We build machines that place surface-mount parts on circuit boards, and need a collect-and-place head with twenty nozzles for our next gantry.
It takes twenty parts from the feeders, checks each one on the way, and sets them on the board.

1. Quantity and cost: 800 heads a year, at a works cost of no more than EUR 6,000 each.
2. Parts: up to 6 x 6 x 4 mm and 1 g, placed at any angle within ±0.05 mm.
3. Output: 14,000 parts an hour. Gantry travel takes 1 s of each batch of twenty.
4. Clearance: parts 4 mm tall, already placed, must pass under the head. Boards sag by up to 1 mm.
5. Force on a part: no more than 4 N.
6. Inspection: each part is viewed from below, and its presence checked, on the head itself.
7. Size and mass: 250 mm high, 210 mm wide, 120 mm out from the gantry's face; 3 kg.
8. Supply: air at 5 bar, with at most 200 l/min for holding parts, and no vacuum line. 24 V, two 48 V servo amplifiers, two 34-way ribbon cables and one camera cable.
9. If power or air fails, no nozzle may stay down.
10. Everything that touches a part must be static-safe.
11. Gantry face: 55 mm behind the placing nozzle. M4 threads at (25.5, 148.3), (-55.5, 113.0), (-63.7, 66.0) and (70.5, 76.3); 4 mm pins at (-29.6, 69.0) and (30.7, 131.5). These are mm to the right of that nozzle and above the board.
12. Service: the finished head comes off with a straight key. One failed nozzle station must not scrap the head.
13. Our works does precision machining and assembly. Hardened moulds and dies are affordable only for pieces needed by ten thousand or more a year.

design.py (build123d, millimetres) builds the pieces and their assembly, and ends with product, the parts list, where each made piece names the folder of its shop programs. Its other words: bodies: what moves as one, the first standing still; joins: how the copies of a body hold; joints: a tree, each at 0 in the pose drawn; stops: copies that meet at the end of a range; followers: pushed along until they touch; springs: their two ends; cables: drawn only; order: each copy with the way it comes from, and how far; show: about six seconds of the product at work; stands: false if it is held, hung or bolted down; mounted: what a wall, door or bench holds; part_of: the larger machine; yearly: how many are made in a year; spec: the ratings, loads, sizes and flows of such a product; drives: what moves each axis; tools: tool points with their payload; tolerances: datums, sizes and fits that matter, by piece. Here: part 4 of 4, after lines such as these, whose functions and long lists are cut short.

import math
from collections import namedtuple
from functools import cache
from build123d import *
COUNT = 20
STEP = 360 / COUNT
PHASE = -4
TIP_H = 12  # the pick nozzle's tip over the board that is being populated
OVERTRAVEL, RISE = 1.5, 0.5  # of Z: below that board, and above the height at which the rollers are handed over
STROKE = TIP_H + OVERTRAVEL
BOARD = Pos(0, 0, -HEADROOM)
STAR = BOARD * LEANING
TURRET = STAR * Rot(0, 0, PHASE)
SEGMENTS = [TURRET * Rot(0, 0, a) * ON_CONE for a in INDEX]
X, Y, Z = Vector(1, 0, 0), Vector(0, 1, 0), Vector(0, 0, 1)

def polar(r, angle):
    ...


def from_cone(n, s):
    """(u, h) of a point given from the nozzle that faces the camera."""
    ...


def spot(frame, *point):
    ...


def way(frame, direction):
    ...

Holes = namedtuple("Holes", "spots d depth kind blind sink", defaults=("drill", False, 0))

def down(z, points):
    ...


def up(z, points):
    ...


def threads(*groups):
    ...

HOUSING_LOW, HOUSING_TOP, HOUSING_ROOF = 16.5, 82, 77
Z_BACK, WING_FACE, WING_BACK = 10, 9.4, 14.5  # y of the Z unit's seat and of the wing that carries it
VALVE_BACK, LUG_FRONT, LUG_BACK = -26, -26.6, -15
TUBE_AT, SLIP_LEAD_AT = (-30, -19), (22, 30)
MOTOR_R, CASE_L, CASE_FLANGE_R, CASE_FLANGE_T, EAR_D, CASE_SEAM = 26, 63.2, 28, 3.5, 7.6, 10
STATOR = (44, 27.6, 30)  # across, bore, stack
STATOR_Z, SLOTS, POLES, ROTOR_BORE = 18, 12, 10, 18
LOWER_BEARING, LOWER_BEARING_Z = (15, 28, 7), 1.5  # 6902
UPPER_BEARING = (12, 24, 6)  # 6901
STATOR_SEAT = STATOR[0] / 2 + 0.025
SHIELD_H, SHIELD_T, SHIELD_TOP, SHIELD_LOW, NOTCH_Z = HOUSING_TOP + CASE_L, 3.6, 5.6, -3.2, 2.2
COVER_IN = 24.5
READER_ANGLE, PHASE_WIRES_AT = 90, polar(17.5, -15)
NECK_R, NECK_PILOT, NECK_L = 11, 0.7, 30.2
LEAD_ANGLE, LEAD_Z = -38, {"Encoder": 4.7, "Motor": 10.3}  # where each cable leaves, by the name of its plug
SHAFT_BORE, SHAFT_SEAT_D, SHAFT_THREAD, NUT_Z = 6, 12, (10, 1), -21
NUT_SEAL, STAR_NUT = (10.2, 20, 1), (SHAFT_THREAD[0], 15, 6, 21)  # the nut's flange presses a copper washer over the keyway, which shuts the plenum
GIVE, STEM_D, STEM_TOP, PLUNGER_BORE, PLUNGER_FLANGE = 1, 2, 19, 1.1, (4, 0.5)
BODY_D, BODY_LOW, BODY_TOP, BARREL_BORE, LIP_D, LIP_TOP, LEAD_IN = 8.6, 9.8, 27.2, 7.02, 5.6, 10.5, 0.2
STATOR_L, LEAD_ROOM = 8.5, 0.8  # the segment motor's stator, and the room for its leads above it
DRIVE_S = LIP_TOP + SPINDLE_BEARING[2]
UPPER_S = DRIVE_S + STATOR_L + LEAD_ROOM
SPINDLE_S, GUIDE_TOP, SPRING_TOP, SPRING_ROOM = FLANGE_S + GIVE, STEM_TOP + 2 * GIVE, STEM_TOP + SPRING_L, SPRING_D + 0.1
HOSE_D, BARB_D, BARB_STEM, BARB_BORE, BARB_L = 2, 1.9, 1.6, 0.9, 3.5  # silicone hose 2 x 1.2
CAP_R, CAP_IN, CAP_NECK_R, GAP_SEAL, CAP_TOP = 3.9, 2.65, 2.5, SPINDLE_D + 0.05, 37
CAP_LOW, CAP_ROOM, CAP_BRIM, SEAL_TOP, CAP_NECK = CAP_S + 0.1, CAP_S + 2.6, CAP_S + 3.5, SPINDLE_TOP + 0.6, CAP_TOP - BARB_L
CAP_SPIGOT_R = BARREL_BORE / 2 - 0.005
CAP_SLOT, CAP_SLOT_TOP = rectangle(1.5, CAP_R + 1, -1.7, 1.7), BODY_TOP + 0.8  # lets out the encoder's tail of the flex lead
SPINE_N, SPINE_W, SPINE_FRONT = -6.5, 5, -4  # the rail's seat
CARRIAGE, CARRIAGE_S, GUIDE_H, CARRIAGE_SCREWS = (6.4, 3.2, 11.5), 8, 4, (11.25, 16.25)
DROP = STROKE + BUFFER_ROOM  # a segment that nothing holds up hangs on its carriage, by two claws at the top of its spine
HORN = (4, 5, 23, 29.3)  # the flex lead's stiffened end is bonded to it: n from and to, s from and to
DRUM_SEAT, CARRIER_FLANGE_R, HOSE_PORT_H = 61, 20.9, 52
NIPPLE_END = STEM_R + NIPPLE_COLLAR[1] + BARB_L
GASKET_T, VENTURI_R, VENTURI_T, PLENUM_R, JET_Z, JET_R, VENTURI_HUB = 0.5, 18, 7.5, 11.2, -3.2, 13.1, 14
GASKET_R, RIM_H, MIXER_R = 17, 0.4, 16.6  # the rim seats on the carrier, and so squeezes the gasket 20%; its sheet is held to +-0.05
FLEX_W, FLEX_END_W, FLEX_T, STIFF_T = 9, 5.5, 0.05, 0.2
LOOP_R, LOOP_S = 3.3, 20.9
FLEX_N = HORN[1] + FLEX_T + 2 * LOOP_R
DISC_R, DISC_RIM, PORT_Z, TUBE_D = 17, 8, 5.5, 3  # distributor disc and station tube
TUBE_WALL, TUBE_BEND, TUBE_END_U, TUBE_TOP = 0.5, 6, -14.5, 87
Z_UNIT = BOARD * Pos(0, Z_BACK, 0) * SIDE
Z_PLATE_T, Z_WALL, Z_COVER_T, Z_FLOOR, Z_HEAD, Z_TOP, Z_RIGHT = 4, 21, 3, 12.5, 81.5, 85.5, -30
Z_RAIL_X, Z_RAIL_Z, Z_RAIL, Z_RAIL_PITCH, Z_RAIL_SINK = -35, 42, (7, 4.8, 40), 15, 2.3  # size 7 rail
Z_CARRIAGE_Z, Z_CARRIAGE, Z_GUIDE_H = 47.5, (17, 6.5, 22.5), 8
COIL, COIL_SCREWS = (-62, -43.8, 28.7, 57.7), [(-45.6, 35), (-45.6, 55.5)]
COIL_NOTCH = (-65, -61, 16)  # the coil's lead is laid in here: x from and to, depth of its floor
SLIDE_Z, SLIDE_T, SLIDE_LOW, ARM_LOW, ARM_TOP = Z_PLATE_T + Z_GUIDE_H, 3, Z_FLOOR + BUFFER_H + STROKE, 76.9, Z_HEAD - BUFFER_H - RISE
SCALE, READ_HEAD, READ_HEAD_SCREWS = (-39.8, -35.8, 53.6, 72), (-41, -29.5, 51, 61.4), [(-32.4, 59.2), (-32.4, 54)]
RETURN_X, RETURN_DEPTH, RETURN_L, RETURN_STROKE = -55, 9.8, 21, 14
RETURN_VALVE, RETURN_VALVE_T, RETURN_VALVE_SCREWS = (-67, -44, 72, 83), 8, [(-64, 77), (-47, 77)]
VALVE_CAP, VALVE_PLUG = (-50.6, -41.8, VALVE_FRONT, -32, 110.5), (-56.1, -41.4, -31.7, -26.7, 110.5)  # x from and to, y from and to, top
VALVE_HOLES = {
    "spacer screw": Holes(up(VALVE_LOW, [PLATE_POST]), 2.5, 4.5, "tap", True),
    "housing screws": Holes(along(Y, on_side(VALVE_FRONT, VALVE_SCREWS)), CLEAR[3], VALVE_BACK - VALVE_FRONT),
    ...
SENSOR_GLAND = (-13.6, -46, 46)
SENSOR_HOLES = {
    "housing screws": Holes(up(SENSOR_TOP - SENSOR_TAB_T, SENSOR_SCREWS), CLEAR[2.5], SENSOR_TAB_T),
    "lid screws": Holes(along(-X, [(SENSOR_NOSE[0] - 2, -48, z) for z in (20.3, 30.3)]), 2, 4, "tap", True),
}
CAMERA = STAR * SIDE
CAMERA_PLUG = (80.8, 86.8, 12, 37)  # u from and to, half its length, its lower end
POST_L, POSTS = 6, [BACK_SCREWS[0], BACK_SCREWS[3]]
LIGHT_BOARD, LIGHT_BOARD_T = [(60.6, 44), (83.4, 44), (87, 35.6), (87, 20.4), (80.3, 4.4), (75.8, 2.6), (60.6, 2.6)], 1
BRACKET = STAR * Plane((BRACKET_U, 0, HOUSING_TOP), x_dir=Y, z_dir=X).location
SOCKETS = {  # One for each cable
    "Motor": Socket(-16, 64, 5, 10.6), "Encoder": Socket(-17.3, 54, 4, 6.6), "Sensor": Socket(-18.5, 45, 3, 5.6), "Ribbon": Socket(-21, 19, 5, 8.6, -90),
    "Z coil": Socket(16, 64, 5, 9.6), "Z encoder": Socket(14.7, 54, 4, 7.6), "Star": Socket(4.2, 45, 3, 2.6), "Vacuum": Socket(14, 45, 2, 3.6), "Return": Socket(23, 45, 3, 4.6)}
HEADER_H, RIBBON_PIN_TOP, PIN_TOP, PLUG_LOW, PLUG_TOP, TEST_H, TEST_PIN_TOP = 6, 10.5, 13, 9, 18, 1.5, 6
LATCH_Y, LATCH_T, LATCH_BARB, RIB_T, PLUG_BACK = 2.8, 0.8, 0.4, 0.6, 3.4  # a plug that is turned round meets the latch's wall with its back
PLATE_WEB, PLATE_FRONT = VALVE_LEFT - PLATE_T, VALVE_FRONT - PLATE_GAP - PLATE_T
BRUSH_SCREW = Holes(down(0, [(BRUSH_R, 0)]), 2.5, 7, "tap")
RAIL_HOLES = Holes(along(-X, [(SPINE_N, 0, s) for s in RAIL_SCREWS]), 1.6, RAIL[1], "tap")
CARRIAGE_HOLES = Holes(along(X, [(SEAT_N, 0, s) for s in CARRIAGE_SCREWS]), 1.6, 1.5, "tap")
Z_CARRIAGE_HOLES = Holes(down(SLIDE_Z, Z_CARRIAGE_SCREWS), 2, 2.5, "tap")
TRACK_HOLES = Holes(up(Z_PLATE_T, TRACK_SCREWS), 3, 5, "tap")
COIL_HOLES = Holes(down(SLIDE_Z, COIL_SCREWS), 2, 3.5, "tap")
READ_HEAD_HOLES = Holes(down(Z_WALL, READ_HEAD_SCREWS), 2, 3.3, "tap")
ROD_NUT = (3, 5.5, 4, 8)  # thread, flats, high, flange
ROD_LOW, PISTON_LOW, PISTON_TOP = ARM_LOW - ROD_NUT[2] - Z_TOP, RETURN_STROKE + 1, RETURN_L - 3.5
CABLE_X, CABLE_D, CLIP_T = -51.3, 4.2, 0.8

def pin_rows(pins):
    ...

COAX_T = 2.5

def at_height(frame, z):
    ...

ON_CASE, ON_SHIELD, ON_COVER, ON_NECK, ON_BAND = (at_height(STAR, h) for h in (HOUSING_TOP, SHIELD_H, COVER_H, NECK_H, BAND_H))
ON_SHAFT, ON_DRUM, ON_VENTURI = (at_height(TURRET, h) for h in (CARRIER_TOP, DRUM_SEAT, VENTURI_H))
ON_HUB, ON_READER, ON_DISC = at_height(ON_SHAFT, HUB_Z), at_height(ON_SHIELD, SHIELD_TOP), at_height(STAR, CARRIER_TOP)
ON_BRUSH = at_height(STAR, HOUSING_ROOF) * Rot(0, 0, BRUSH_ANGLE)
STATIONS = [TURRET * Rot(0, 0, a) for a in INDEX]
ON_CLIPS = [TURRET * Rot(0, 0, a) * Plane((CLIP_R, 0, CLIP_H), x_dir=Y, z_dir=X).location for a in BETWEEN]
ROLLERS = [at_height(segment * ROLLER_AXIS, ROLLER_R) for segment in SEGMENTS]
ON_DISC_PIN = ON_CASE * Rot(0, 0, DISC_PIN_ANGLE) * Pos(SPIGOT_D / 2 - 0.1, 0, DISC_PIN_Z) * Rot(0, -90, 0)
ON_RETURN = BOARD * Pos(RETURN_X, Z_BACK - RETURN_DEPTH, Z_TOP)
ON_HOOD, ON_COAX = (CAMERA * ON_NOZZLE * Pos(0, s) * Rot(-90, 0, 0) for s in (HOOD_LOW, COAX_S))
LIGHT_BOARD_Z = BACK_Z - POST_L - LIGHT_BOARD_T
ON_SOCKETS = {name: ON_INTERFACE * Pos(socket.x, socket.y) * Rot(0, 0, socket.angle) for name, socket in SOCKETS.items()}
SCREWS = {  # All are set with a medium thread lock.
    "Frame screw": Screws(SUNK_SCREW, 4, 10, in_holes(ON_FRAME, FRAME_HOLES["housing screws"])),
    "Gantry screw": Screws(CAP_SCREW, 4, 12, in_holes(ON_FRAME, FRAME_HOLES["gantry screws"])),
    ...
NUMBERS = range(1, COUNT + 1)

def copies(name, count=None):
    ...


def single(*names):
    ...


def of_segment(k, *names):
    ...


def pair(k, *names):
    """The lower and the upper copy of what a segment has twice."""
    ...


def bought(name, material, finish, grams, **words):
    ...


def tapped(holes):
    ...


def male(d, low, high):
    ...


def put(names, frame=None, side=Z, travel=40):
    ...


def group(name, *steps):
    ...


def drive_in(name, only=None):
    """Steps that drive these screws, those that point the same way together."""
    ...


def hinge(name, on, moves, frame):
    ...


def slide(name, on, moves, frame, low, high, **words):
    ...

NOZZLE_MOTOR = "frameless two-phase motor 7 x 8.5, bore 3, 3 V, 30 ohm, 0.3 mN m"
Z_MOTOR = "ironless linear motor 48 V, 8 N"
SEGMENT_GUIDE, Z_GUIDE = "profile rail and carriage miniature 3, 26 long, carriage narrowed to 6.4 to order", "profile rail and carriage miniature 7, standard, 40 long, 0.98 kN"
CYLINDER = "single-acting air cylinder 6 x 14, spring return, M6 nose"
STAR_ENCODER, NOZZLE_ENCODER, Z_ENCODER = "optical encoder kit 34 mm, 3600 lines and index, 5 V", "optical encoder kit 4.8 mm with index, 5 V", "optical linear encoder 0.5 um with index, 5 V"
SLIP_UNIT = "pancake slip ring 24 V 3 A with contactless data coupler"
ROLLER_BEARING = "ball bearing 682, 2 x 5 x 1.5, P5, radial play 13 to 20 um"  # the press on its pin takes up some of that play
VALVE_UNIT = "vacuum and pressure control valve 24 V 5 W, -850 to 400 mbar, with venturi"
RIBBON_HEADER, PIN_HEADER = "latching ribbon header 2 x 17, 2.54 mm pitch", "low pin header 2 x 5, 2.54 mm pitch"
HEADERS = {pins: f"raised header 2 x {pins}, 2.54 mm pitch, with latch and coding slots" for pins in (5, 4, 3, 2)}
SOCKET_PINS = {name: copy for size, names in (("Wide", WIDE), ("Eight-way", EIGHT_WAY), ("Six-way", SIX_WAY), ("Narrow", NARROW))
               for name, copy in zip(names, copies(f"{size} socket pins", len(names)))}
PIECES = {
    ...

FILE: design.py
    "Axis fitting": bought("push-in pneumatic fitting M6, 4 mm tube, long body", "brass", "nickel", 7, threads=male(6, -5, 0)),
    "Axis fitting collar": bought("push-in pneumatic fitting M6, 4 mm tube, long body", "acetal (POM)", "#3f78c8 plastic", 0.2),
    "Valve fitting": bought("push-in pneumatic fitting M6, 6 mm tube, compact", "brass", "nickel", 2, threads=male(6, -5, 0)),
    "Valve fitting collar": bought("push-in pneumatic fitting M6, 6 mm tube, compact", "acetal (POM)", "#3f78c8 plastic", 0.2),
    "Brush block": bought(SLIP_UNIT, "PBT-GF30", "black plastic", 3, threads=threads(BRUSH_SCREW)),
    "Slip ring": bought(SLIP_UNIT, "FR4", "gold", 5),
    "Vacuum sensor": bought("vacuum sensor -1 to 0 bar, 5 V, 3 mm port", "PBT-GF30", "black plastic", 0.5),
    "Key": bought("round-ended key 3 x 3 x 10", "steel C45", "bright steel", 0.7),
    "Star nut": bought("low flange nut M10 x 1, 6 high, smooth flange 21", "steel", "zinc steel", 8,
                       threads=[{"male": False, "d": SHAFT_THREAD[0], "pitch": SHAFT_THREAD[1], "from": [0, 0, 0], "to": [0, 0, STAR_NUT[2]]}]),
    "Sealing washer": bought("flat sealing ring 10 x 20 x 1, annealed copper", "copper", "copper", 2.1),
    "Disc pin": {"bought": "ISO2338 2x5"},
    "Silencer O-ring": {"bought": "ORING 48x1.5"},  # silicone, 40 Shore A
    "Nozzle O-ring": {"bought": "ORING 2.5x1"},
    "Hose nipple": bought("barbed hose nipple for 1.2 mm bore, plain shank 2.5", "brass", "nickel", 0.15),
    "Plate spacer": bought("round spacer 5 x 2.7 x 12", "aluminium", "aluminium", 0.45),
    "Silencer": bought("sintered polyethylene silencer cup 53 x 10", "HDPE", "#d8d2cc plastic", 7),
    "Flex lead": bought("polyimide flex cable for dynamic use, 10 ways, 9 wide, 0.05 thick, with stiffeners", "polyimide", "#b4481e plastic", 0.1, flexible=True),
    "Flex socket": bought("locking flex cable socket, 10 ways, 0.5 mm pitch, 0.5 A a way", "PBT-GF30", "#d9d5c2 plastic", 0.15),
    "Link header": bought("pin header 1 x 4, 1.27 mm pitch, 1 A a pin", "PBT-GF30", "black plastic", 0.05),
    "Link socket": bought("pin socket 1 x 4, 1.27 mm pitch, right-angled, 1 A a pin", "PBT-GF30", "black plastic", 0.08),
    "Segment rail": bought(SEGMENT_GUIDE, "stainless steel 420", "ground steel", 1.3, threads=threads(RAIL_HOLES)),
    "Segment carriage": bought(SEGMENT_GUIDE, "stainless steel 420", "ground steel", 1.1, threads=threads(CARRIAGE_HOLES)),
    "Roller pin": {"bought": "ISO2338 2x5"},
    "Roller inner": bought(ROLLER_BEARING, "bearing steel", "ground steel", 0.04),
    "Roller outer": bought(ROLLER_BEARING, "bearing steel", "ground steel", 0.11),
    "Spindle bearing outer": {"bought": "BEARING 683"},
    "Spindle bearing inner": {"bought": "BEARING 683"},
    "Nozzle stator": bought(NOZZLE_MOTOR, "copper", "copper", 1.1),
    "Nozzle rotor": bought(NOZZLE_MOTOR, "steel", "nickel", 0.45),
    "Nozzle code disc": bought(NOZZLE_ENCODER, "glass", "clear", 0.02),
    "Nozzle encoder reader": bought(NOZZLE_ENCODER, "FR4", "black plastic", 0.04),
    "Nozzle filter": bought("sintered polyethylene filter disc 1/8 inch x 0.3, 20 um", "HDPE", "white plastic", 0.01),
    "Nozzle tip": bought("nozzle tip 1.6 x 0.9 of dissipative zirconia", "ceramic", "#333236 plastic", 0.04),
    "Drive pin": bought("grooved pin 1 x 1.5, grooved on half its length", "stainless steel 420", "ground steel", 0.01),
    "Jaw dowel": {"bought": "ISO2338 2x6"},
    "Frame dowel": {"bought": "ISO2338 3x8"},
    "Z unit dowel": {"bought": "ISO2338 3x8"},
    "Z cover dowel": {"bought": "ISO2338 2x6"},
    "Z rail": bought(Z_GUIDE, "bearing steel", "ground steel", 9),
    "Z carriage": bought(Z_GUIDE, "bearing steel", "ground steel", 10, threads=threads(Z_CARRIAGE_HOLES)),
    "Z magnet track": bought(Z_MOTOR, "steel", "nickel", 80, threads=threads(TRACK_HOLES)),
    "Z coil": bought(Z_MOTOR, "copper", "#a8541e plastic", 10, threads=threads(COIL_HOLES)),
    "Z scale": bought(Z_ENCODER, "glass", "chrome", 0.3),
    "Z read head": bought(Z_ENCODER, "aluminium", "black plastic", 1.5, threads=threads(READ_HEAD_HOLES)),
    "Z buffer": bought("self-adhesive polyurethane bumper 6 x 2, 90 Shore A", "rubber PU", "black rubber", 0.07),
    "Return cylinder": bought(CYLINDER, "brass", "nickel", 9, threads=male(6, Z_HEAD - Z_TOP, 0)),
    "Return rod": bought(CYLINDER, "stainless steel 303", "stainless steel", 2, threads=male(3, ROD_LOW, ROD_LOW + 6)),
    "Return nut": bought("flange nut M3", "steel", "zinc steel", 0.8, threads=threads(Holes(up(0, [(0, 0)]), ROD_NUT[0], ROD_NUT[2]))),
    "Return valve": bought("miniature 3/2 solenoid valve 24 V 1 W, 8 bar", "PBT-GF30", "grey plastic", 8),
    "Pressure valve": bought(VALVE_UNIT, "aluminium", "#343132 plastic", 94, threads=tapped(VALVE_HOLES)),
    "Valve cap": bought(VALVE_UNIT, "aluminium", "#7c7a7c paint", 1),
    "Valve plug": bought("polarised ribbon plug, 10 ways, for 1.27 mm ribbon, 1 A a way", "PBT-GF30", "#a8322a plastic", 0.8),
    "P-clip": bought("nylon P-clip 4 mm, 8 wide, M3, natural", "PA6", "#cfc8bf plastic", 0.3),
    "Exhaust hose": bought("polyurethane hose 8 x 5", "TPU", "black plastic", 7, flexible=True),
    "Part sensor": bought("laser fork sensor 24 V 1 W, class 1", "aluminium", "#8d8177 paint", 24, threads=tapped(SENSOR_HOLES)),
    "Washer": {"bought": "ISO7089 M3", "finish": "stainless steel"},
    "Nylon washer": {"bought": "NYLON M2"},
    "Beam splitter": bought("plate beam splitter 9.4 x 14 x 1", "glass", "clear", 0.3),
    "Mirror": bought("front-surface mirror 13 x 14 x 1", "glass", "chrome", 0.5),
    "Coaxial light": bought("LED light module 24 V 0.5 W, red", "aluminium", "black plastic", 2),
    "Lens": bought("achromatic doublet 10 mm, f 20 mm, coated 400-700 nm", "glass", "clear", 1),
    "Imager": bought("board camera 1 megapixel, 5 V 1.5 W", "FR4", "black plastic", 14),
    "Post": bought("hexagon standoff M2 x 6, male and female", "brass", "nickel", 0.6, threads=male(2, -4, 0) + threads(Holes(down(POST_L, [(0, 0)]), 2, 4))),
    "Standoff": {"bought": "STANDOFF M2.5x8"},
    "Ribbon header": bought(RIBBON_HEADER, "PBT-GF30", "white plastic", 3.5),
    "Ribbon header pins": bought(RIBBON_HEADER, "brass", "gold", 1.1),
    "Ribbon header latch": bought(RIBBON_HEADER, "PBT-GF30", "#55535a plastic", 1),
    **{f"{name} socket": bought(HEADERS[s.pins], "PBT-GF30", "#d0d0d4 plastic", 0.2 * s.pins) for name, s in SOCKETS.items()},
    **{f"{name} plug": bought(f"coded plug 2 x {s.pins}, 2.54 mm pitch, 3 A a pin, ribs {s.key} apart", "PBT-GF30", "#2c2b2f plastic", 0.2 * s.pins) for name, s in SOCKETS.items()},
    "Wide socket pins": bought(HEADERS[5], "brass", "gold", 0.4),
    "Eight-way socket pins": bought(HEADERS[4], "brass", "gold", 0.32),
    "Six-way socket pins": bought(HEADERS[3], "brass", "gold", 0.24),
    "Narrow socket pins": bought(HEADERS[2], "brass", "gold", 0.16),
    "Test header": bought(PIN_HEADER, "PBT-GF30", "#55535a plastic", 0.2),
    "Test header pins": bought(PIN_HEADER, "brass", "gold", 0.3),
    **{name: bought("cable tie 2.5 x 100, nylon, 80 N", "PA6", "#8f8c88 plastic", 0.2, flexible=True) for name in ("Motor cable tie", "Sensor cable tie", "Ribbon tie")},
    **{name: {"bought": f"{s.standard} M{s.d}x{s.length}", "finish": "stainless steel"} for name, s in SCREWS.items()},
}
PIECES["Gantry screw"]["hosted"] = True

BODIES = {
    "frame": single("Housing"),
    "star": [*single("Motor shaft", "Star rotor", "Lower bearing inner", "Upper bearing inner", "Encoder hub", "Star code disc", "Star carrier", "Key", "Sealing washer", "Star nut", "Venturi gasket",
                     "Venturi block", "Silencer O-ring", "Silencer", "Board drum", "Star board", "Slip ring"),
             *[copy for name in ("Hub screw", "Drum screw", "Star board screw", "Clip screw", "Carriage screw", "Venturi screw", "Silencer screw") for copy in copies(name)], "Washer-6",
             *[copy for k in NUMBERS for copy in of_segment(k, "Segment board", "Link socket", "Link header", "Flex socket", "Board clip", "Flex lead", "Segment carriage", "Hose nipple")]],
    "Z slide": [*single("Z slide", "Z carriage", "Z coil", "Z jaw", "Jaw claw", "Z scale"), *copies("Jaw dowel", 2),
                *[copy for name in ("Z carriage screw", "Coil screw", "Jaw screw", "Claw screw") for copy in copies(name)]],
    "return rod": single("Return rod", "Return nut"),
    **{f"segment {k}": of_segment(k, "Segment body", "Segment rail", "Roller pin", "Roller inner", "Nozzle stator", "Nozzle encoder reader", "Segment cap") + pair(k, "Rail screw", "Spindle bearing outer")
       for k in NUMBERS},
    **{f"spindle {k}": of_segment(k, "Spindle", "Nozzle rotor", "Nozzle code disc", "Drive pin", "Plunger spring") + pair(k, "Spindle bearing inner") for k in NUMBERS},
    **{f"plunger {k}": of_segment(k, "Plunger", "Collar", "Nozzle O-ring", "Nozzle filter", "Nozzle", "Nozzle tip") for k in NUMBERS},
    **{f"roller {k}": of_segment(k, "Roller outer") for k in NUMBERS},
}


def segment_joins(k):
    body, spindle, nozzle, board = of_segment(k, "Segment body", "Spindle", "Nozzle", "Segment board")
    return [[*of_segment(k, "Roller pin", "Segment body"), "press"], [*of_segment(k, "Roller inner", "Roller pin"), "press"], [f"Drive pin-{k}", spindle, "press"],
            *[[ring, spindle, "press"] for ring in pair(k, "Spindle bearing inner")],
            *[[ring, body, "glue"] for ring in pair(k, "Spindle bearing outer")],  # they cure under a sleeve of 2 N, which centres the spindle in the bore and preloads both bearings
            *[[copy, body, "glue"] for copy in of_segment(k, "Nozzle stator", "Segment cap")], *[[copy, spindle, "glue"] for copy in of_segment(k, "Nozzle rotor", "Nozzle code disc")],
            [f"Hose nipple-{k}", "Star carrier-1", "glue"], [*of_segment(k, "Nozzle encoder reader", "Segment cap"), "glue"], [*of_segment(k, "Collar", "Plunger"), "glue"],
            [f"Nozzle tip-{k}", nozzle, "glue"], [f"Nozzle filter-{k}", nozzle, "press"],
            [nozzle, f"Nozzle O-ring-{k}", "press"],  # pushed on, held by the ring's friction (about 3 N) and pulled off by the nozzle changer
            *[[copy, board, "solder"] for copy in of_segment(k, "Link header", "Flex socket")], [f"Link socket-{k}", "Star board-1", "solder"],
            [*of_segment(k, "Flex lead", "Flex socket"), "press"]]  # gripped by the spring contacts under the socket's flap, which opens by hand


JOINS = [
    *[[*single(a, b), "glue"] for a, b in (("Top ring", "Housing"), ("Star stator", "Motor case"), ("Star rotor", "Motor shaft"), ("Star code disc", "Encoder hub"), ("Z scale", "Z slide"),
                                           ("Beam splitter", "Camera body"), ("Mirror", "Camera body"), ("Lens", "Lens holder"), ("Ring light board", "Camera body"),
                                           ("Lower bearing outer", "Motor case"), ("Station tube", "Distributor disc"), ("Vacuum sensor", "Distributor disc"))],
    *[[*single(a, b), "glue"] for a, b in (("Return nut", "Return rod"), ("Star nut", "Motor shaft"))],  # both are screwed on with thread lock, which on the star's nut also seals the air
    # Bearing seats (k5) and dowels (m6) are drawn at their nominal size, without their few microns of interference
    *[[*single(a, b), "press"] for a, b in (("Wire grommet", "End shield"), ("Lower bearing inner", "Motor shaft"), ("Upper bearing inner", "Motor shaft"), ("Shaft seal", "Neck"),
                                            ("Z cover dowel", "Z body"), ("Disc pin", "Motor case"), ("Exhaust hose", "Pressure valve"))],
    [*single("Motor band", "Motor case"), "clamp"], [*single("Slip ring", "Star board"), "solder"],
    *[[copy, "Housing-1", "press"] for copy in copies("Frame dowel", 2) + copies("Z unit dowel", 2)],
    *[[copy, "Z slide-1", "press"] for copy in copies("Jaw dowel", 2)],
    *[[copy, "Z body-1", "glue"] for copy in copies("Z buffer", 2)],
    *[[copy, "Board bracket-1", "press"] for copy in copies("Standoff", 4)],
    *[[copy, "Interface board-1", "solder"] for copy in copies("Ribbon header", 2) + single("Test header", *[f"{name} socket" for name in SOCKETS])],
    [*single("Test header pins", "Test header"), "press"],
    *[[*single(f"{name} plug", f"{name} socket"), "snap"] for name in SOCKETS],
    [*single("Valve plug", "Pressure valve"), "press"],  # held by its spring contacts, and pulled off by hand
    *[[copy, "Board bracket-1", "tie"] for copy in single("Motor cable tie", "Sensor cable tie", "Ribbon tie")],
    *[join for k in NUMBERS for join in segment_joins(k)],
]

JOINTS = [
    hinge("star", "frame", "star", STAR),
    slide("return", "frame", "return rod", ON_RETURN, -RETURN_STROKE, 0),
    slide("z", "frame", "Z slide", Pos(Z_RAIL_X, Z_BACK - SLIDE_Z, Z_CARRIAGE_Z), -STROKE, RISE, after={"return": -RETURN_STROKE}),
    *[slide(f"lift {k}", "star", f"segment {k}", place * Pos(SPINE_N, 0, CARRIAGE_SCREWS[0]), -DROP, RISE) for k, place in zip(NUMBERS, SEGMENTS)],
    *[hinge(f"nozzle {k}", f"segment {k}", f"spindle {k}", at_height(place, DRIVE_S)) for k, place in zip(NUMBERS, SEGMENTS)],
    *[slide(f"touch {k}", f"spindle {k}", f"plunger {k}", at_height(place, DRIVE_S), 0, GIVE) for k, place in zip(NUMBERS, SEGMENTS)],
    *[hinge(f"roller {k}", f"segment {k}", f"roller {k}", place) for k, place in zip(NUMBERS, ROLLERS)],
]


def segment_steps(k):
    place, roller = SEGMENTS[k - 1], ROLLERS[k - 1]
    lower, upper = zip(pair(k, "Spindle bearing outer"), pair(k, "Spindle bearing inner"))
    return [
        group(f"segment {k}",
              put([f"Segment body-{k}"]),
              put(of_segment(k, "Segment rail", "Segment carriage"), place, -X, 8), *drive_in("Rail screw", pair(k, "Rail screw")),
              put([f"Roller pin-{k}"], roller, Z, 6), put(of_segment(k, "Roller inner", "Roller outer"), roller, Z, 4),
              group(f"spindle {k}", put([f"Spindle-{k}"]), put(list(lower), place, -Z, 5), put([f"Nozzle rotor-{k}"], place, Z, 20),
                    put([f"Plunger spring-{k}"], place, -Z, 18), put([f"Plunger-{k}"], place, -Z, 11), put([f"Drive pin-{k}"], place, X, 3)),
              put([f"@spindle {k}"], place, Z, 32), put([f"Nozzle stator-{k}"], place, Z, 22), put(list(upper), place, Z, 13), put([f"Nozzle code disc-{k}"], place, Z, 10),
              group(f"cap {k}", put([f"Segment cap-{k}"]), put([f"Nozzle encoder reader-{k}"], place, -Z, 5)), put([f"@cap {k}"], place, Z, 10),
              put([f"Collar-{k}"], place, -Z, 8), put([f"Nozzle O-ring-{k}"], place, -Z, 4)),
        put([f"@segment {k}"], place, X, 20), *drive_in("Carriage screw", pair(k, "Carriage screw")),
    ]


MOTOR_STEPS = group(
    "motor", put(single("Motor case")), put(single("Disc pin"), ON_DISC_PIN, -Z, 22), put(single("Lower bearing outer", "Lower bearing inner"), STAR, Z, 65),
    put(["Star stator-1", *copies("End winding", 2)], STAR, Z, 55),
    group("rotor", put(single("Motor shaft")), put(single("Star rotor"), STAR, Z, 80), put(single("Upper bearing outer", "Upper bearing inner"), STAR, Z, 40)),
    put(["@rotor"], STAR, Z, 110), put(single("Bearing spring"), STAR, Z, 32), put(single("End shield"), STAR, Z, 38), put(single("Wire grommet"), STAR, Z, 10), *drive_in("Shield screw"),
    group("code disc", put(single("Encoder hub")), put(single("Star code disc"), STAR, Z, 5)), put(["@code disc"], STAR, Z, 28), *drive_in("Hub screw"),
    put(single("Star encoder reader"), STAR, Vector(polar(1, READER_ANGLE)), 16), *drive_in("Reader screw"),
    group("cover", put(single("Neck")), put(single("Shaft seal"), STAR, -Z, 5), put(single("Rear cover"), STAR, -Z, 5), *drive_in("Neck screw")),
    put(["@cover"], STAR, Z, 32), *drive_in("Cover screw"), put(single("Axis fitting", "Axis fitting collar"), STAR, Z, 8), put(single("Key"), TURRET, X, 6))
STAR_STEPS = group(
    "star", put(single("Star carrier")), *[put([f"Hose nipple-{k}"], place, X, 5) for k, place in zip(NUMBERS, STATIONS)],
    *[step for k in NUMBERS for step in segment_steps(k)],
    put(single("Board drum"), STAR, Z, 30), *drive_in("Drum screw"),
    group("rotating board", put(single("Star board")), put(single("Slip ring"), STAR, Z, 5), put(copies("Link socket", COUNT), STAR, Z, 5)),
    put(["@rotating board"], STAR, Z, 8), *drive_in("Star board screw"),
    *[step for k, place in zip(NUMBERS, STATIONS) for step in (
        group(f"drive {k}", put([f"Segment board-{k}"]), put(of_segment(k, "Link header", "Flex socket"), place, -X, 5), put([f"Flex lead-{k}"], place, -Z, 5)), put([f"@drive {k}"], place, X, 8))],
    *[put([f"Board clip-{k}"], place, Z, 5) for k, place in zip(NUMBERS, ON_CLIPS)], *drive_in("Clip screw"))
Z_STEPS = group(
    "Z unit", put(single("Z body")), put(copies("Z buffer", 2), Z_UNIT, Z, 12), put(single("Z rail", "Z carriage"), Z_UNIT, Z, 20),
    *drive_in("Z rail screw", ["Z rail screw-1"]),
    *[{**drive_in("Z rail screw", [copy])[0], "aside": {"Z carriage-1": [0, 0, shift]}} for copy, shift in (("Z rail screw-2", 8), ("Z rail screw-3", -5))],
    put(single("Z magnet track", "Z coil"), Z_UNIT, Z, 20), *drive_in("Track screw"),
    put(single("Return cylinder", "Return rod"), BOARD, Z, 18), put(single("Return nut"), BOARD, -Z, 5),
    group("slide", put(single("Z slide")), put(single("Z scale"), Z_UNIT, Z, 4), put(single("Z jaw"), Z_UNIT, -Z, 10), put(copies("Jaw dowel", 2), Z_UNIT, Z, 8), *drive_in("Jaw screw"),
          put(single("Jaw claw"), STAR, -Z, 5), *drive_in("Claw screw")),
    put(["@slide"], Z_UNIT, Z, 20), *drive_in("Z carriage screw"), *drive_in("Coil screw"), put(single("Z cover dowel"), Z_UNIT, Z, 6),
    group("Z lid", put(single("Z cover")), put(single("Z read head"), Z_UNIT, -Z, 5), *drive_in("Read head screw")),
    put(["@Z lid"], Z_UNIT, Z, 8), *drive_in("Z cover screw"))
VALVE_STEPS = group(
    "valve", put(single("Pressure valve", "Valve cap")), put(single("Valve side plate"), BOARD, -X, 45), *drive_in("Side plate screw"),
    put(single("Plate spacer"), BOARD, Y, 12), *drive_in("Spacer screw"), put(single("Valve fitting", "Valve fitting collar"), BOARD, Z, 8), put(single("Valve plug"), BOARD, Z, 6))
CAMERA_STEPS = group(
    "camera", put(single("Camera body")), put(single("Beam splitter", "Mirror"), CAMERA, -Z, 20), *drive_in("Mirror screw"),
    group("lens", put(single("Lens holder")), put(single("Lens"), STAR, Z, 14)), put(["@lens"], CAMERA, -Z, 22),
    put(single("Ring light board"), ON_HOOD, Z, 5), {"put": single("Lighting hood"), "path": [way(ON_HOOD, 2 * Z), way(ON_HOOD, -45 * X)]}, *drive_in("Hood screw"),
    put(single("Coaxial light"), ON_COAX, -Z, 5), *drive_in("Coaxial light screw"), put(single("Light shield"), CAMERA, X, 5), *drive_in("Light shield screw"),
    put(single("Camera back"), CAMERA, -Z, 10), *drive_in("Camera back screw"), put(copies("Post", 2), CAMERA, -Z, 12), put(single("Lighting board"), CAMERA, -Z, 5),
    put(copies("Nylon washer", 2), CAMERA, -Z, 3), put(single("Board guard"), CAMERA, -Z, 5), *drive_in("Guard screw"),
    put(single("Can base"), STAR, Z, 5), *drive_in("Can base screw"), put(single("Imager"), STAR, Z, 14), put(single("Camera can"), STAR, Z, 20), *drive_in("Can screw"))
INTERFACE_STEPS = group(
    "interface", put(single("Interface board")),
    *[put([f"Ribbon header{part}-{k}" for part in ("", " pins", " latch")], BRACKET, Z, 5) for k in (1, 2)],
    *[put([f"{name} socket-1", pins], BRACKET, Z, 5) for name, pins in SOCKET_PINS.items()], put(single("Test header", "Test header pins"), BRACKET, Z, 5))
ORDER = [
    put(single("Housing")), MOTOR_STEPS, put(["@motor"], STAR, Z, 50), *drive_in("Motor screw"), put(single("Motor band"), STAR, Z, 95), *drive_in("Band screw"),
    put(single("Brush block"), STAR, -Z, 70), *drive_in("Brush screw"),
    group("distributor", put(single("Distributor disc")), put(single("Station tube"), STAR, -X, 5), put(single("Vacuum sensor"), STAR, X, 5), put(single("Disc spring"), STAR, Z, 4)),
    put(["@distributor"], STAR, -Z, 75), put(single("Top ring"), STAR, -Z, 8),
    STAR_STEPS, put(["@star"], STAR, -Z, 60), put(single("Sealing washer"), STAR, -Z, 50), put(single("Star nut"), STAR, -Z, 50),
    put(single("Raceway"), STAR, -Z, 20), *drive_in("Raceway screw"),
    put(single("Venturi gasket"), STAR, -Z, 15), put(single("Venturi block"), STAR, -Z, 15), *drive_in("Venturi screw"),
    group("silencer", put(single("Silencer")), put(single("Silencer O-ring"), STAR, Z, 4)), put(["@silencer"], STAR, -Z, 10), put(["Washer-6"], STAR, -Z, 6), *drive_in("Silencer screw"),
    Z_STEPS, put(["@Z unit"], STAR, -X, 50), put(copies("Z unit dowel", 2), BOARD, Y, 10), *drive_in("Z unit screw"),
    put(single("Return valve"), Z_UNIT, -Z, 5), *drive_in("Return valve screw"),
    *[step for k, place in zip(NUMBERS, SEGMENTS) for step in (
        group(f"nozzle {k}", put([f"Nozzle-{k}"]), put([f"Nozzle tip-{k}"], place, -Z, 4), put([f"Nozzle filter-{k}"], place, Z, 4)), put([f"@nozzle {k}"], place, -Z, 4))],
    group("sensor", put(single("Part sensor")), *drive_in("Sensor lid screw")), put(["@sensor"], BOARD, -Z, 45), *drive_in("Sensor screw"),
    VALVE_STEPS, put(["@valve"], BOARD, -Y, 25), put(["Washer-1", "Washer-2"], BOARD, -Y, 4), *drive_in("Valve screw"),
    put(single("P-clip"), BOARD, -Y, 6), put(["Washer-3"], BOARD, -Y, 4), *drive_in("P-clip screw"),
    CAMERA_STEPS, put(["@camera"], ON_HOOD, -Z, 40), *drive_in("Camera screw"), put(["Washer-4", "Washer-5"], CAMERA, Z, 4), *drive_in("Lens screw"),
    group("bracket", put(single("Board bracket")), put(copies("Standoff", 4), BRACKET, -Z, 8)), put(["@bracket"], STAR, Z, 100), *drive_in("Bracket screw"), *drive_in("Bracket stay screw"),
    INTERFACE_STEPS, put(["@interface"], BRACKET, Z, 10), *drive_in("Interface screw"), *[put(single(f"{name} plug"), BRACKET, Z, 12) for name in SOCKETS],
    *[{"put": [copy], "in_place": "tied"} for copy in single("Motor cable tie", "Sensor cable tie", "Ribbon tie")], {"put": single("Exhaust hose"), "in_place": "threaded"},
    put(copies("Frame dowel", 2), BOARD, Y, 8), put(single("Rear frame"), BOARD, Y, 10), *drive_in("Frame screw"),
    {"put": ["Gantry screw-1"], "path": [way(STAR, -13 * Y), way(STAR, 30 * X)]}, *drive_in("Gantry screw", copies("Gantry screw")[1:]),
]


def at(frame, point, heading=None, body="frame"):
    """A point of a cable's way, with its heading where that is fixed."""
    return body, Vector(spot(frame, *point)), heading and Vector(way(frame, Vector(heading).normalized()))


def run(frame, *points):
    return [at(frame, point) for point in points]


def cable(d, finish, *points):
    through = []
    for k, (body, here, heading) in enumerate(points):
        legs = [(b[1] - a[1]).normalized() for a, b in zip(points[max(k - 1, 0):], points[max(k, 1):k + 2])]
        through.append([body, [round(v, 3) for v in here], [round(v, 4) for v in heading or sum(legs, Vector()).normalized()]])
    return {"d": d, "finish": finish, "through": through}


def into_plug(name, x=0, y=0):
    return at(ON_SOCKETS[name], (x, y, PLUG_TOP), -Z)


def wires(name, start, heading, loop, colours):
    """The cores between a cable's sheath and its plug."""
    return [cable(1.1, f"{colour} plastic", at(STAR, start, heading), at(STAR, Vector(loop) + Vector(1.2 * (k % 3), 0.9 * x, 1.4 * y)), into_plug(name, x, y))
            for k, (colour, (x, y)) in enumerate(zip(colours, pin_rows(SOCKETS[name].pins)))]


def ribbon(d, finish, *points):
    """A flat cable, core by core. Each point: frame, middle, the way that its width lies."""
    cores = [1.27 * (k + 0.5 - SOCKETS["Ribbon"].pins) for k in range(2 * SOCKETS["Ribbon"].pins)]
    return [cable(d, finish, *[at(frame, Vector(middle) + Vector(across).normalized() * aside) for frame, middle, across in points]) for aside in cores]


def out_of_cover(name):
    return [at(ON_COVER, (*polar(r, LEAD_ANGLE), LEAD_Z[name]), polar(1, LEAD_ANGLE)) for r in (COVER_IN - 2, MOTOR_R)]


def motor_cable(name, inside, outside, heading, loop, colours):
    """From the star motor's winding or its encoder, through the cover, to the plug of the same name."""
    d, finish, *points = inside
    return [cable(d, finish, *points, out_of_cover(name)[0]), cable(4, SHEATH, *out_of_cover(name), *run(STAR, *outside)), *wires(name, outside[-1], heading, loop, colours)]


def round_the_back(h, name):
    """From behind the motor, round the bracket's rear lip, to a plug."""
    return [*run(STAR, (-18, 29, h), (8, 36, h), (38, 37, h)), *onto_plug(h, name)]


def onto_plug(h, name):
    x, y = SOCKETS[name][:2]
    return [at(STAR, (60, x + 19, h)), at(STAR, (71, x + 9, (h + HOUSING_TOP + y) / 2)), into_plug(name)]


HOSE_LOOP = [(NIPPLE_END, HOSE_PORT_H, 0), (24.6, 53.4, 40), (28.6, 54.9, 0), (34.8, 48.7, -90), (29.7, 42.6, -170)]  # r, h and heading, on arcs of 6.2

def segment_cables(k):
    station, segment, body = STATIONS[k - 1], SEGMENTS[k - 1], f"segment {k}"
    inner, outer, low, high = HORN
    leg, tail = outer + FLEX_T, CAP_SLOT_TOP - 0.4
    on_segment = lambda n, s, heading: at(segment, (n, 0, s), heading, body)
    on_star = lambda n, s, heading: at(segment, (n, 0, s), heading, "star")
    return [
        # The hose is pushed over both barbs. Its loop is 38 long, and the full stroke needs 34.
        cable(HOSE_D, "#d9d4c6 rubber", at(station, (NIPPLE_END - BARB_L + 0.2, 0, HOSE_PORT_H), X, "star"),
              *[at(station, (r, 0, h), Vector(X).rotate(Axis.Y, -heading), "star") for r, h, heading in HOSE_LOOP], on_segment(0, CAP_TOP, -Z), on_segment(0, CAP_NECK + 0.2, -Z)),
        # The flex lead's loop, bonded to the horn; its encoder tail is folded over the horn, and its motor tail down to the barrel's window.
        cable(FLEX_T, "#b4481e plastic", on_star(FLEX_N, LOOP_S + 1, -Z), on_star(FLEX_N - LOOP_R, LOOP_S - LOOP_R, -X), on_segment(leg, LOOP_S + 1, Z), on_segment(leg, high - 0.4, Z),
              on_segment((inner + outer) / 2, high + FLEX_T, -X), on_segment(inner - FLEX_T, high - 0.4, -Z), on_segment(inner - FLEX_T, tail + 0.4, -Z), on_segment(CAP_IN - 0.05, tail, -X)),
        cable(FLEX_T, "#b4481e plastic", on_segment(leg, high - 0.4, -Z), on_segment(leg, low, -Z), on_segment(BODY_D / 2, UPPER_S - LEAD_ROOM / 2, -X), on_segment(3, DRIVE_S + STATOR_L, (-1, 0, -1))),
    ]


SHEATH = "#141315 plastic"
RIBBON_H = HOUSING_TOP + SOCKETS["Ribbon"].y
VALVE_PLUG_TOP = ((VALVE_PLUG[0] + VALVE_PLUG[1]) / 2, (VALVE_PLUG[2] + VALVE_PLUG[3]) / 2, VALVE_PLUG[4])
SENSOR_CABLE_Y = PLATE_FRONT - CLIP_T - CABLE_D / 2
COIL_LEAD = (sum(COIL_NOTCH[:2]) / 2, Z_HEAD, (COIL_NOTCH[2] + Z_WALL) / 2)
# Supply, from the machine through the two ribbon headers; the machine's safety circuit cuts the 48 V and the air.
#   48 V, 2 A, 6 A peak   star and Z phases from the machine's amplifiers; each has four ribbon cores, a 1.8 track on both sides and two pins: plugs "Motor" and "Z coil"
#   24 V, 2.5 A           pressure valve (0.2 A, plug "Ribbon"), return valve (MOSFET on the interface board, plug "Return"),
#                         part sensor (plug "Sensor"), slip ring (1.1 A, plug "Star"); the camera's lights from the gantry's camera plug
#    5 V, 0.5 A           converter on the interface board: star encoder (plug "Encoder"), Z encoder (plug "Z encoder"), vacuum sensor (plug "Vacuum")
#    5 V, 4 x 2 A         four converters on the star board, each for five segment boards (1.2 A with every phase on);
#                         a segment board has the encoder inputs of its nozzle motor, with index, and a bridge that gives it 3 V
CABLES = [
    cable(CABLE_D, SHEATH, at(BOARD, SENSOR_GLAND, Z), *run(BOARD, (-13.2, -46, 52), (-17.2, -45, 61), (-26.4, -44, 66.3), (-38.5, -44, 70.9), (-47.3, -44.2, 78.2)),
          at(BOARD, (CABLE_X, SENSOR_CABLE_Y, 87.2), Z), at(BOARD, (CABLE_X, SENSOR_CABLE_Y, 96), Z),
          *run(BOARD, (-52.1, -43.6, 110.4), (-51.8, -41, 124.9), (-46.1, -37, 136), (-35.7, -34, 144.2), (-19.9, -31.5, 149.8), (-3.6, -32, 153.3)),
          at(STAR, (37.5, -34.2, 129.5), X), *run(STAR, (50, -32.5, 130.5), (60, -29, 132))),
    cable(CABLE_D + 0.3, "nickel", *run(STAR, (53, -31.5, 130.9), (60, -29, 132))),  # the screen's ferrule
    *wires("Sensor", (60, -29, 132), (1, 0.3, 0.15), (68, -23.3, 129), ("red", "#4f9a3c", "yellow", "#2f62b8", "white", "#4f9a3c")),
    *motor_cable("Motor", (2.4, "red plastic", at(ON_CASE, (*PHASE_WIRES_AT, STATOR_Z + STATOR[2] + 4), Z), at(ON_SHIELD, (*PHASE_WIRES_AT, SHIELD_TOP), Z), at(ON_COVER, (*polar(19.8, -26), 8.5))),
                 [(28, -27, 155.5), (37.5, -34.2, 151), (53, -29.5, 149.6)], (1, 0.3, 0.2), (72, -21, 150), ("#9db89a", "#9db89a", "red", "red", "white", "white", "#2f8fd0", "#2f8fd0", "black", "#c03050")),
    *motor_cable("Encoder", (1.6, "grey plastic", at(ON_READER, (*polar(21.5, READER_ANGLE - 8), 6), polar(1, READER_ANGLE - 100)),
                             *[at(ON_COVER, (*polar(r, angle), LEAD_Z["Encoder"])) for r, angle in ((22.9, 55), (22.9, 30), (22.9, 5), (22.4, -15), (21, -30))]),
                 [(28.5, -27, 150), (37.5, -34.2, 146.8), (59.5, -30.5, 144.5), (77, -24.5, 142)], (1, 0.5, -0.1), (76, -18.1, 138), ("red", "black", "#d0a030", "#2f62b8", "#7a4a28", "white", "#4f9a3c", "grey")),
    *ribbon(1.25, "#a9a898 plastic",
            *[(STAR, (u, y, RIBBON_H), Z) for u, y in ((55.8, SOCKETS["Ribbon"].x - PLUG_BACK), (55.5, -29), (51.5, -32.6), (42, -32.7), (34, -32.7), (30.2, -29.8), (29.3, -22), (29.3, 0), (23, 20))],
            (STAR, (2, 30, 106), (0.3, 0, 1)), (STAR, (-20, 23, 114), (0.3, 0.3, 1)), (BOARD, (-42, 4, 125), (0.4, 0.5, 0.8)), (BOARD, (-50, -14, 124), (1, 0.3, 0.4)),
            (BOARD, (-48.5, -27.5, 118), X), (BOARD, VALVE_PLUG_TOP, X)),
    *ribbon(1.6, "black plastic", *[(STAR, (u, -32.7, RIBBON_H), Z) for u in (34.5, 41.5)]),  # tape under the tie
    cable(1.6, "#c8641e plastic", at(Z_UNIT, (-49.3, COIL[3], SLIDE_Z + 1), Y, "Z slide"), at(Z_UNIT, (-49.3, 60, 17), (0.3, 1, 1), "Z slide"),
          *run(Z_UNIT, (-45, 67, 18.5), (-47, 74.5, 18.5), (-54, 74, 18.5), (-57.5, 64, 18.5), (-62, 60, 18.5), (-68.5, 61, 18.5), (-70, 66, 18.5), (-69.5, 73, 18.5), (-64, 77.5, 18.5)), at(Z_UNIT, COIL_LEAD, Y)),
    cable(3.4, SHEATH, at(Z_UNIT, COIL_LEAD, Y), at(Z_UNIT, Vector(COIL_LEAD) + 5 * Y, Y),
          *run(BOARD, (-61.5, -16, 102), (-61.6, -20, 114), (-61.2, -15, 127), (-58.5, 2, 140)), *round_the_back(147, "Z coil")),
    cable(2, SHEATH, at(BOARD, (READ_HEAD[0] + 2, -9.5, READ_HEAD[3]), Z), *run(BOARD, (-42, -12.5, 71), (-56, -15, 84), (-59.5, -21, 99), (-59.4, -23.5, 114), (-58.5, -18.5, 130), (-55, 0, 143)),
          *round_the_back(143.5, "Z encoder")),
    cable(2, "#d8c83a plastic", at(BOARD, (-60, 14, RETURN_VALVE[3]), Z), *run(BOARD, (-62, 10, 105), (-60, 9, 124)), *round_the_back(140.5, "Return")),
    cable(3, "#7f9fc0 plastic", at(ON_RETURN, (0, 0, RETURN_L - 1), Z), *run(BOARD, (-54.5, 2, 118), (-53.5, 11, 123), (-53.5, 18, 113)), at(BOARD, (-55, 14, RETURN_VALVE[3]), -Z)),
    cable(3, "#7f9fc0 plastic", at(BOARD, (-43, VALVE_BACK, 101), Y), *run(BOARD, (-44, -8, 102), (-46, 8, 98)), at(BOARD, (-48, 14, RETURN_VALVE[3]), -Z)),
    cable(4, "#6b625c rubber", at(BOARD, (-33, VALVE_BACK, 100), (0.4, 1, 0.1)), at(STAR, (*TUBE_AT, TUBE_TOP - 1), -Z)),
    cable(2.6, SHEATH, at(ON_BRUSH, (35, 4, -4.5), Y), *run(STAR, (*polar(35, 0), 74.5), (*polar(35.5, 32), 73.5)), at(STAR, (SLIP_LEAD_AT[0] + 1, SLIP_LEAD_AT[1], 79.5), Z),
          *run(STAR, (26, 32, 96), (28, 36, 122), (40, 36.5, 133)), *onto_plug(133, "Star")),
    cable(1.4, "grey plastic", at(ON_DISC, (DISC_R + 2, 4, PORT_Z), Y), at(STAR, (21, 20, 73)), at(STAR, (SLIP_LEAD_AT[0] - 1.4, SLIP_LEAD_AT[1], 79.5), Z),
          *run(STAR, (23.5, 32.5, 98), (25.5, 36, 124), (39, 36.5, 136.5)), *onto_plug(136.5, "Vacuum")),
    cable(1.6, "grey plastic", at(STAR, (84, CAMERA_PLUG[2], 41), Y), at(CAMERA, (82, 36, LIGHT_BOARD_Z + LIGHT_BOARD_T), -Z)),
    cable(1.2, "red plastic", at(ON_HOOD, (0, 11, 0), -Z), *run(CAMERA, (*from_cone(3, -18), -14.5), (*from_cone(14, -19.5), -16.2), (68, -1, -15)), at(CAMERA, (68, 6, LIGHT_BOARD_Z + LIGHT_BOARD_T), -Z)),
    cable(1.2, "red plastic", at(ON_COAX, (4, 9, -COAX_T / 2), Y), *run(CAMERA, (*from_cone(10, -29), -13.5), (71, -4, -14)), at(CAMERA, (71.5, 6, LIGHT_BOARD_Z + LIGHT_BOARD_T), -Z)),
    *[line for k in NUMBERS for line in segment_cables(k)],
]

product = {
    "name": "SMT collect-and-place head, 20 nozzles",
    "yearly": 800,
    "pieces": PIECES,
    "bodies": BODIES,
    "joins": JOINS,
    "joints": JOINTS,
    "drives": [
        {"joint": "star", "by": single("Star stator", "Star rotor"), "rated": 0.6, "peak": 1.8, "speed": 1200, "brake": False},
        {"joint": "z", "by": single("Z magnet track", "Z coil"), "rated": 8, "peak": 24, "speed": 600, "brake": False},
        {"joint": "return", "by": single("Return cylinder", "Return rod"), "rated": 10, "peak": 10, "speed": 200, "brake": False},
        # What a motor of this size gives. Half a turn in 0.1 s takes 0.05 mN m.
        *[{"joint": f"nozzle {k}", "by": of_segment(k, "Nozzle stator", "Nozzle rotor"), "rated": 0.0002, "peak": 0.0003, "speed": 1800, "brake": False} for k in NUMBERS],
    ],
    # 1 g is the head's rating, with its widest nozzle; the fine one drawn holds 30 mN, enough for chips to 20 mg
    "tools": [{"on": "Nozzle tip-1", "at": spot(SEGMENTS[0], 0, 0, 0), "payload_kg": 0.001}],
    "stops": [
        {"joint": "z", "at": RISE, "between": ["Z slide-1", "Z buffer-2"]},
        {"joint": "z", "at": -STROKE, "between": ["Z slide-1", "Z buffer-1"]},
        *[{"joint": "return", "at": end, "between": single("Return rod", "Return cylinder")} for end in (0, -RETURN_STROKE)],
        *[{"joint": f"lift {k}", "at": -DROP, "between": of_segment(k, "Segment body", "Segment carriage")} for k in NUMBERS],
        *[{"joint": f"touch {k}", "at": end, "between": of_segment(k, "Plunger", stop)} for k in NUMBERS for end, stop in ((0, "Drive pin"), (GIVE, "Spindle"))],
    ],
    "springs": [{"copy": f"Plunger spring-{k}", "from": [f"plunger {k}", spot(place, 0, 0, STEM_TOP)], "to": [f"spindle {k}", spot(place, 0, 0, SPRING_TOP)]} for k, place in zip(NUMBERS, SEGMENTS)],
    # Each roller runs on the raceway, and at the pick station on the jaw, which takes its segment down.
    "followers": [{"joint": f"lift {k}", "between": [f"Roller outer-{k}", "Jaw claw-1", "Raceway-1"], "toward": -1} for k in NUMBERS],
    "cables": CABLES,
    "order": ORDER,
    "show": [
        {"move": {"return": -RETURN_STROKE, "star": -PHASE}, "seconds": 0.6},
        *[step for k in (1, 2, 3) for step in (
            {"move": {"z": -TIP_H}, "seconds": 0.3},
            {"move": {"z": -TIP_H - GIVE / 2, f"touch {k}": GIVE / 2}, "seconds": 0.15},
            {"move": {"z": 0, f"touch {k}": 0}, "seconds": 0.35},
            {"move": {"star": -PHASE - k * STEP, f"nozzle {k}": 180}, "seconds": 0.4})],
        {"move": {"star": -360, **{f"nozzle {k}": 90 for k in NUMBERS}}, "seconds": 1.8},
        {"move": {"return": 0}, "seconds": 0.3},
    ],
    "stands": False,
    "mounted": ["Rear frame-1", *copies("Gantry screw")],
    "part_of": "SMT placement machine",
    "spec": {
        "grams": 2500,
        "volts": 24,
        # The holding circuit: compressed air goes down the motor's shaft and out through the twenty venturis.
        "flows": [{"of": "air", "bar": 5, "in": spot(ON_NECK, 0, 0, NECK_L), "out": spot(ON_VENTURI, 0.5 - VENTURI_R, 0, JET_Z), "bore": 0.4}],
    },
    "tolerances": {
        "Motor case": {"general": "ISO 2768-fH", "features": [{"at": [STATOR_SEAT, 0, CASE_L - 2], "size": "H7"}, {"at": [LOWER_BEARING[1] / 2, 0, 5], "size": "H7", "ra": 0.8}]},
        "End shield": {"general": "ISO 2768-fH", "features": [{"at": [STATOR_SEAT - 0.015, 0, SHIELD_LOW / 2], "size": "h7"}, {"at": [UPPER_BEARING[1] / 2, 0, 0], "size": "H6", "ra": 0.8}]},
        "Segment body": {"features": [{"at": [0, BARREL_BORE / 2, DRIVE_S], "size": "JS7"}]},
        "Segment cap": {"features": [{"at": [0, CAP_SPIGOT_R, (CAP_LOW + BODY_TOP) / 2], "size": "h7"}]},
        "Venturi gasket": {"datums": [[GASKET_R - 1, 0, 0]], "features": [{"at": [GASKET_R - 1, 0, GASKET_T], "place": 0.05}]},
        "Venturi block": {"datums": [[VENTURI_R - 0.3, 0, RIM_H]], "features": [{"at": [GASKET_R - 1, 0, 0], "place": 0.02}]},
        "together": [["Housing", "Rear frame"], ["Housing", "Z body"], ["Z slide", "Z jaw"]],
    },
}
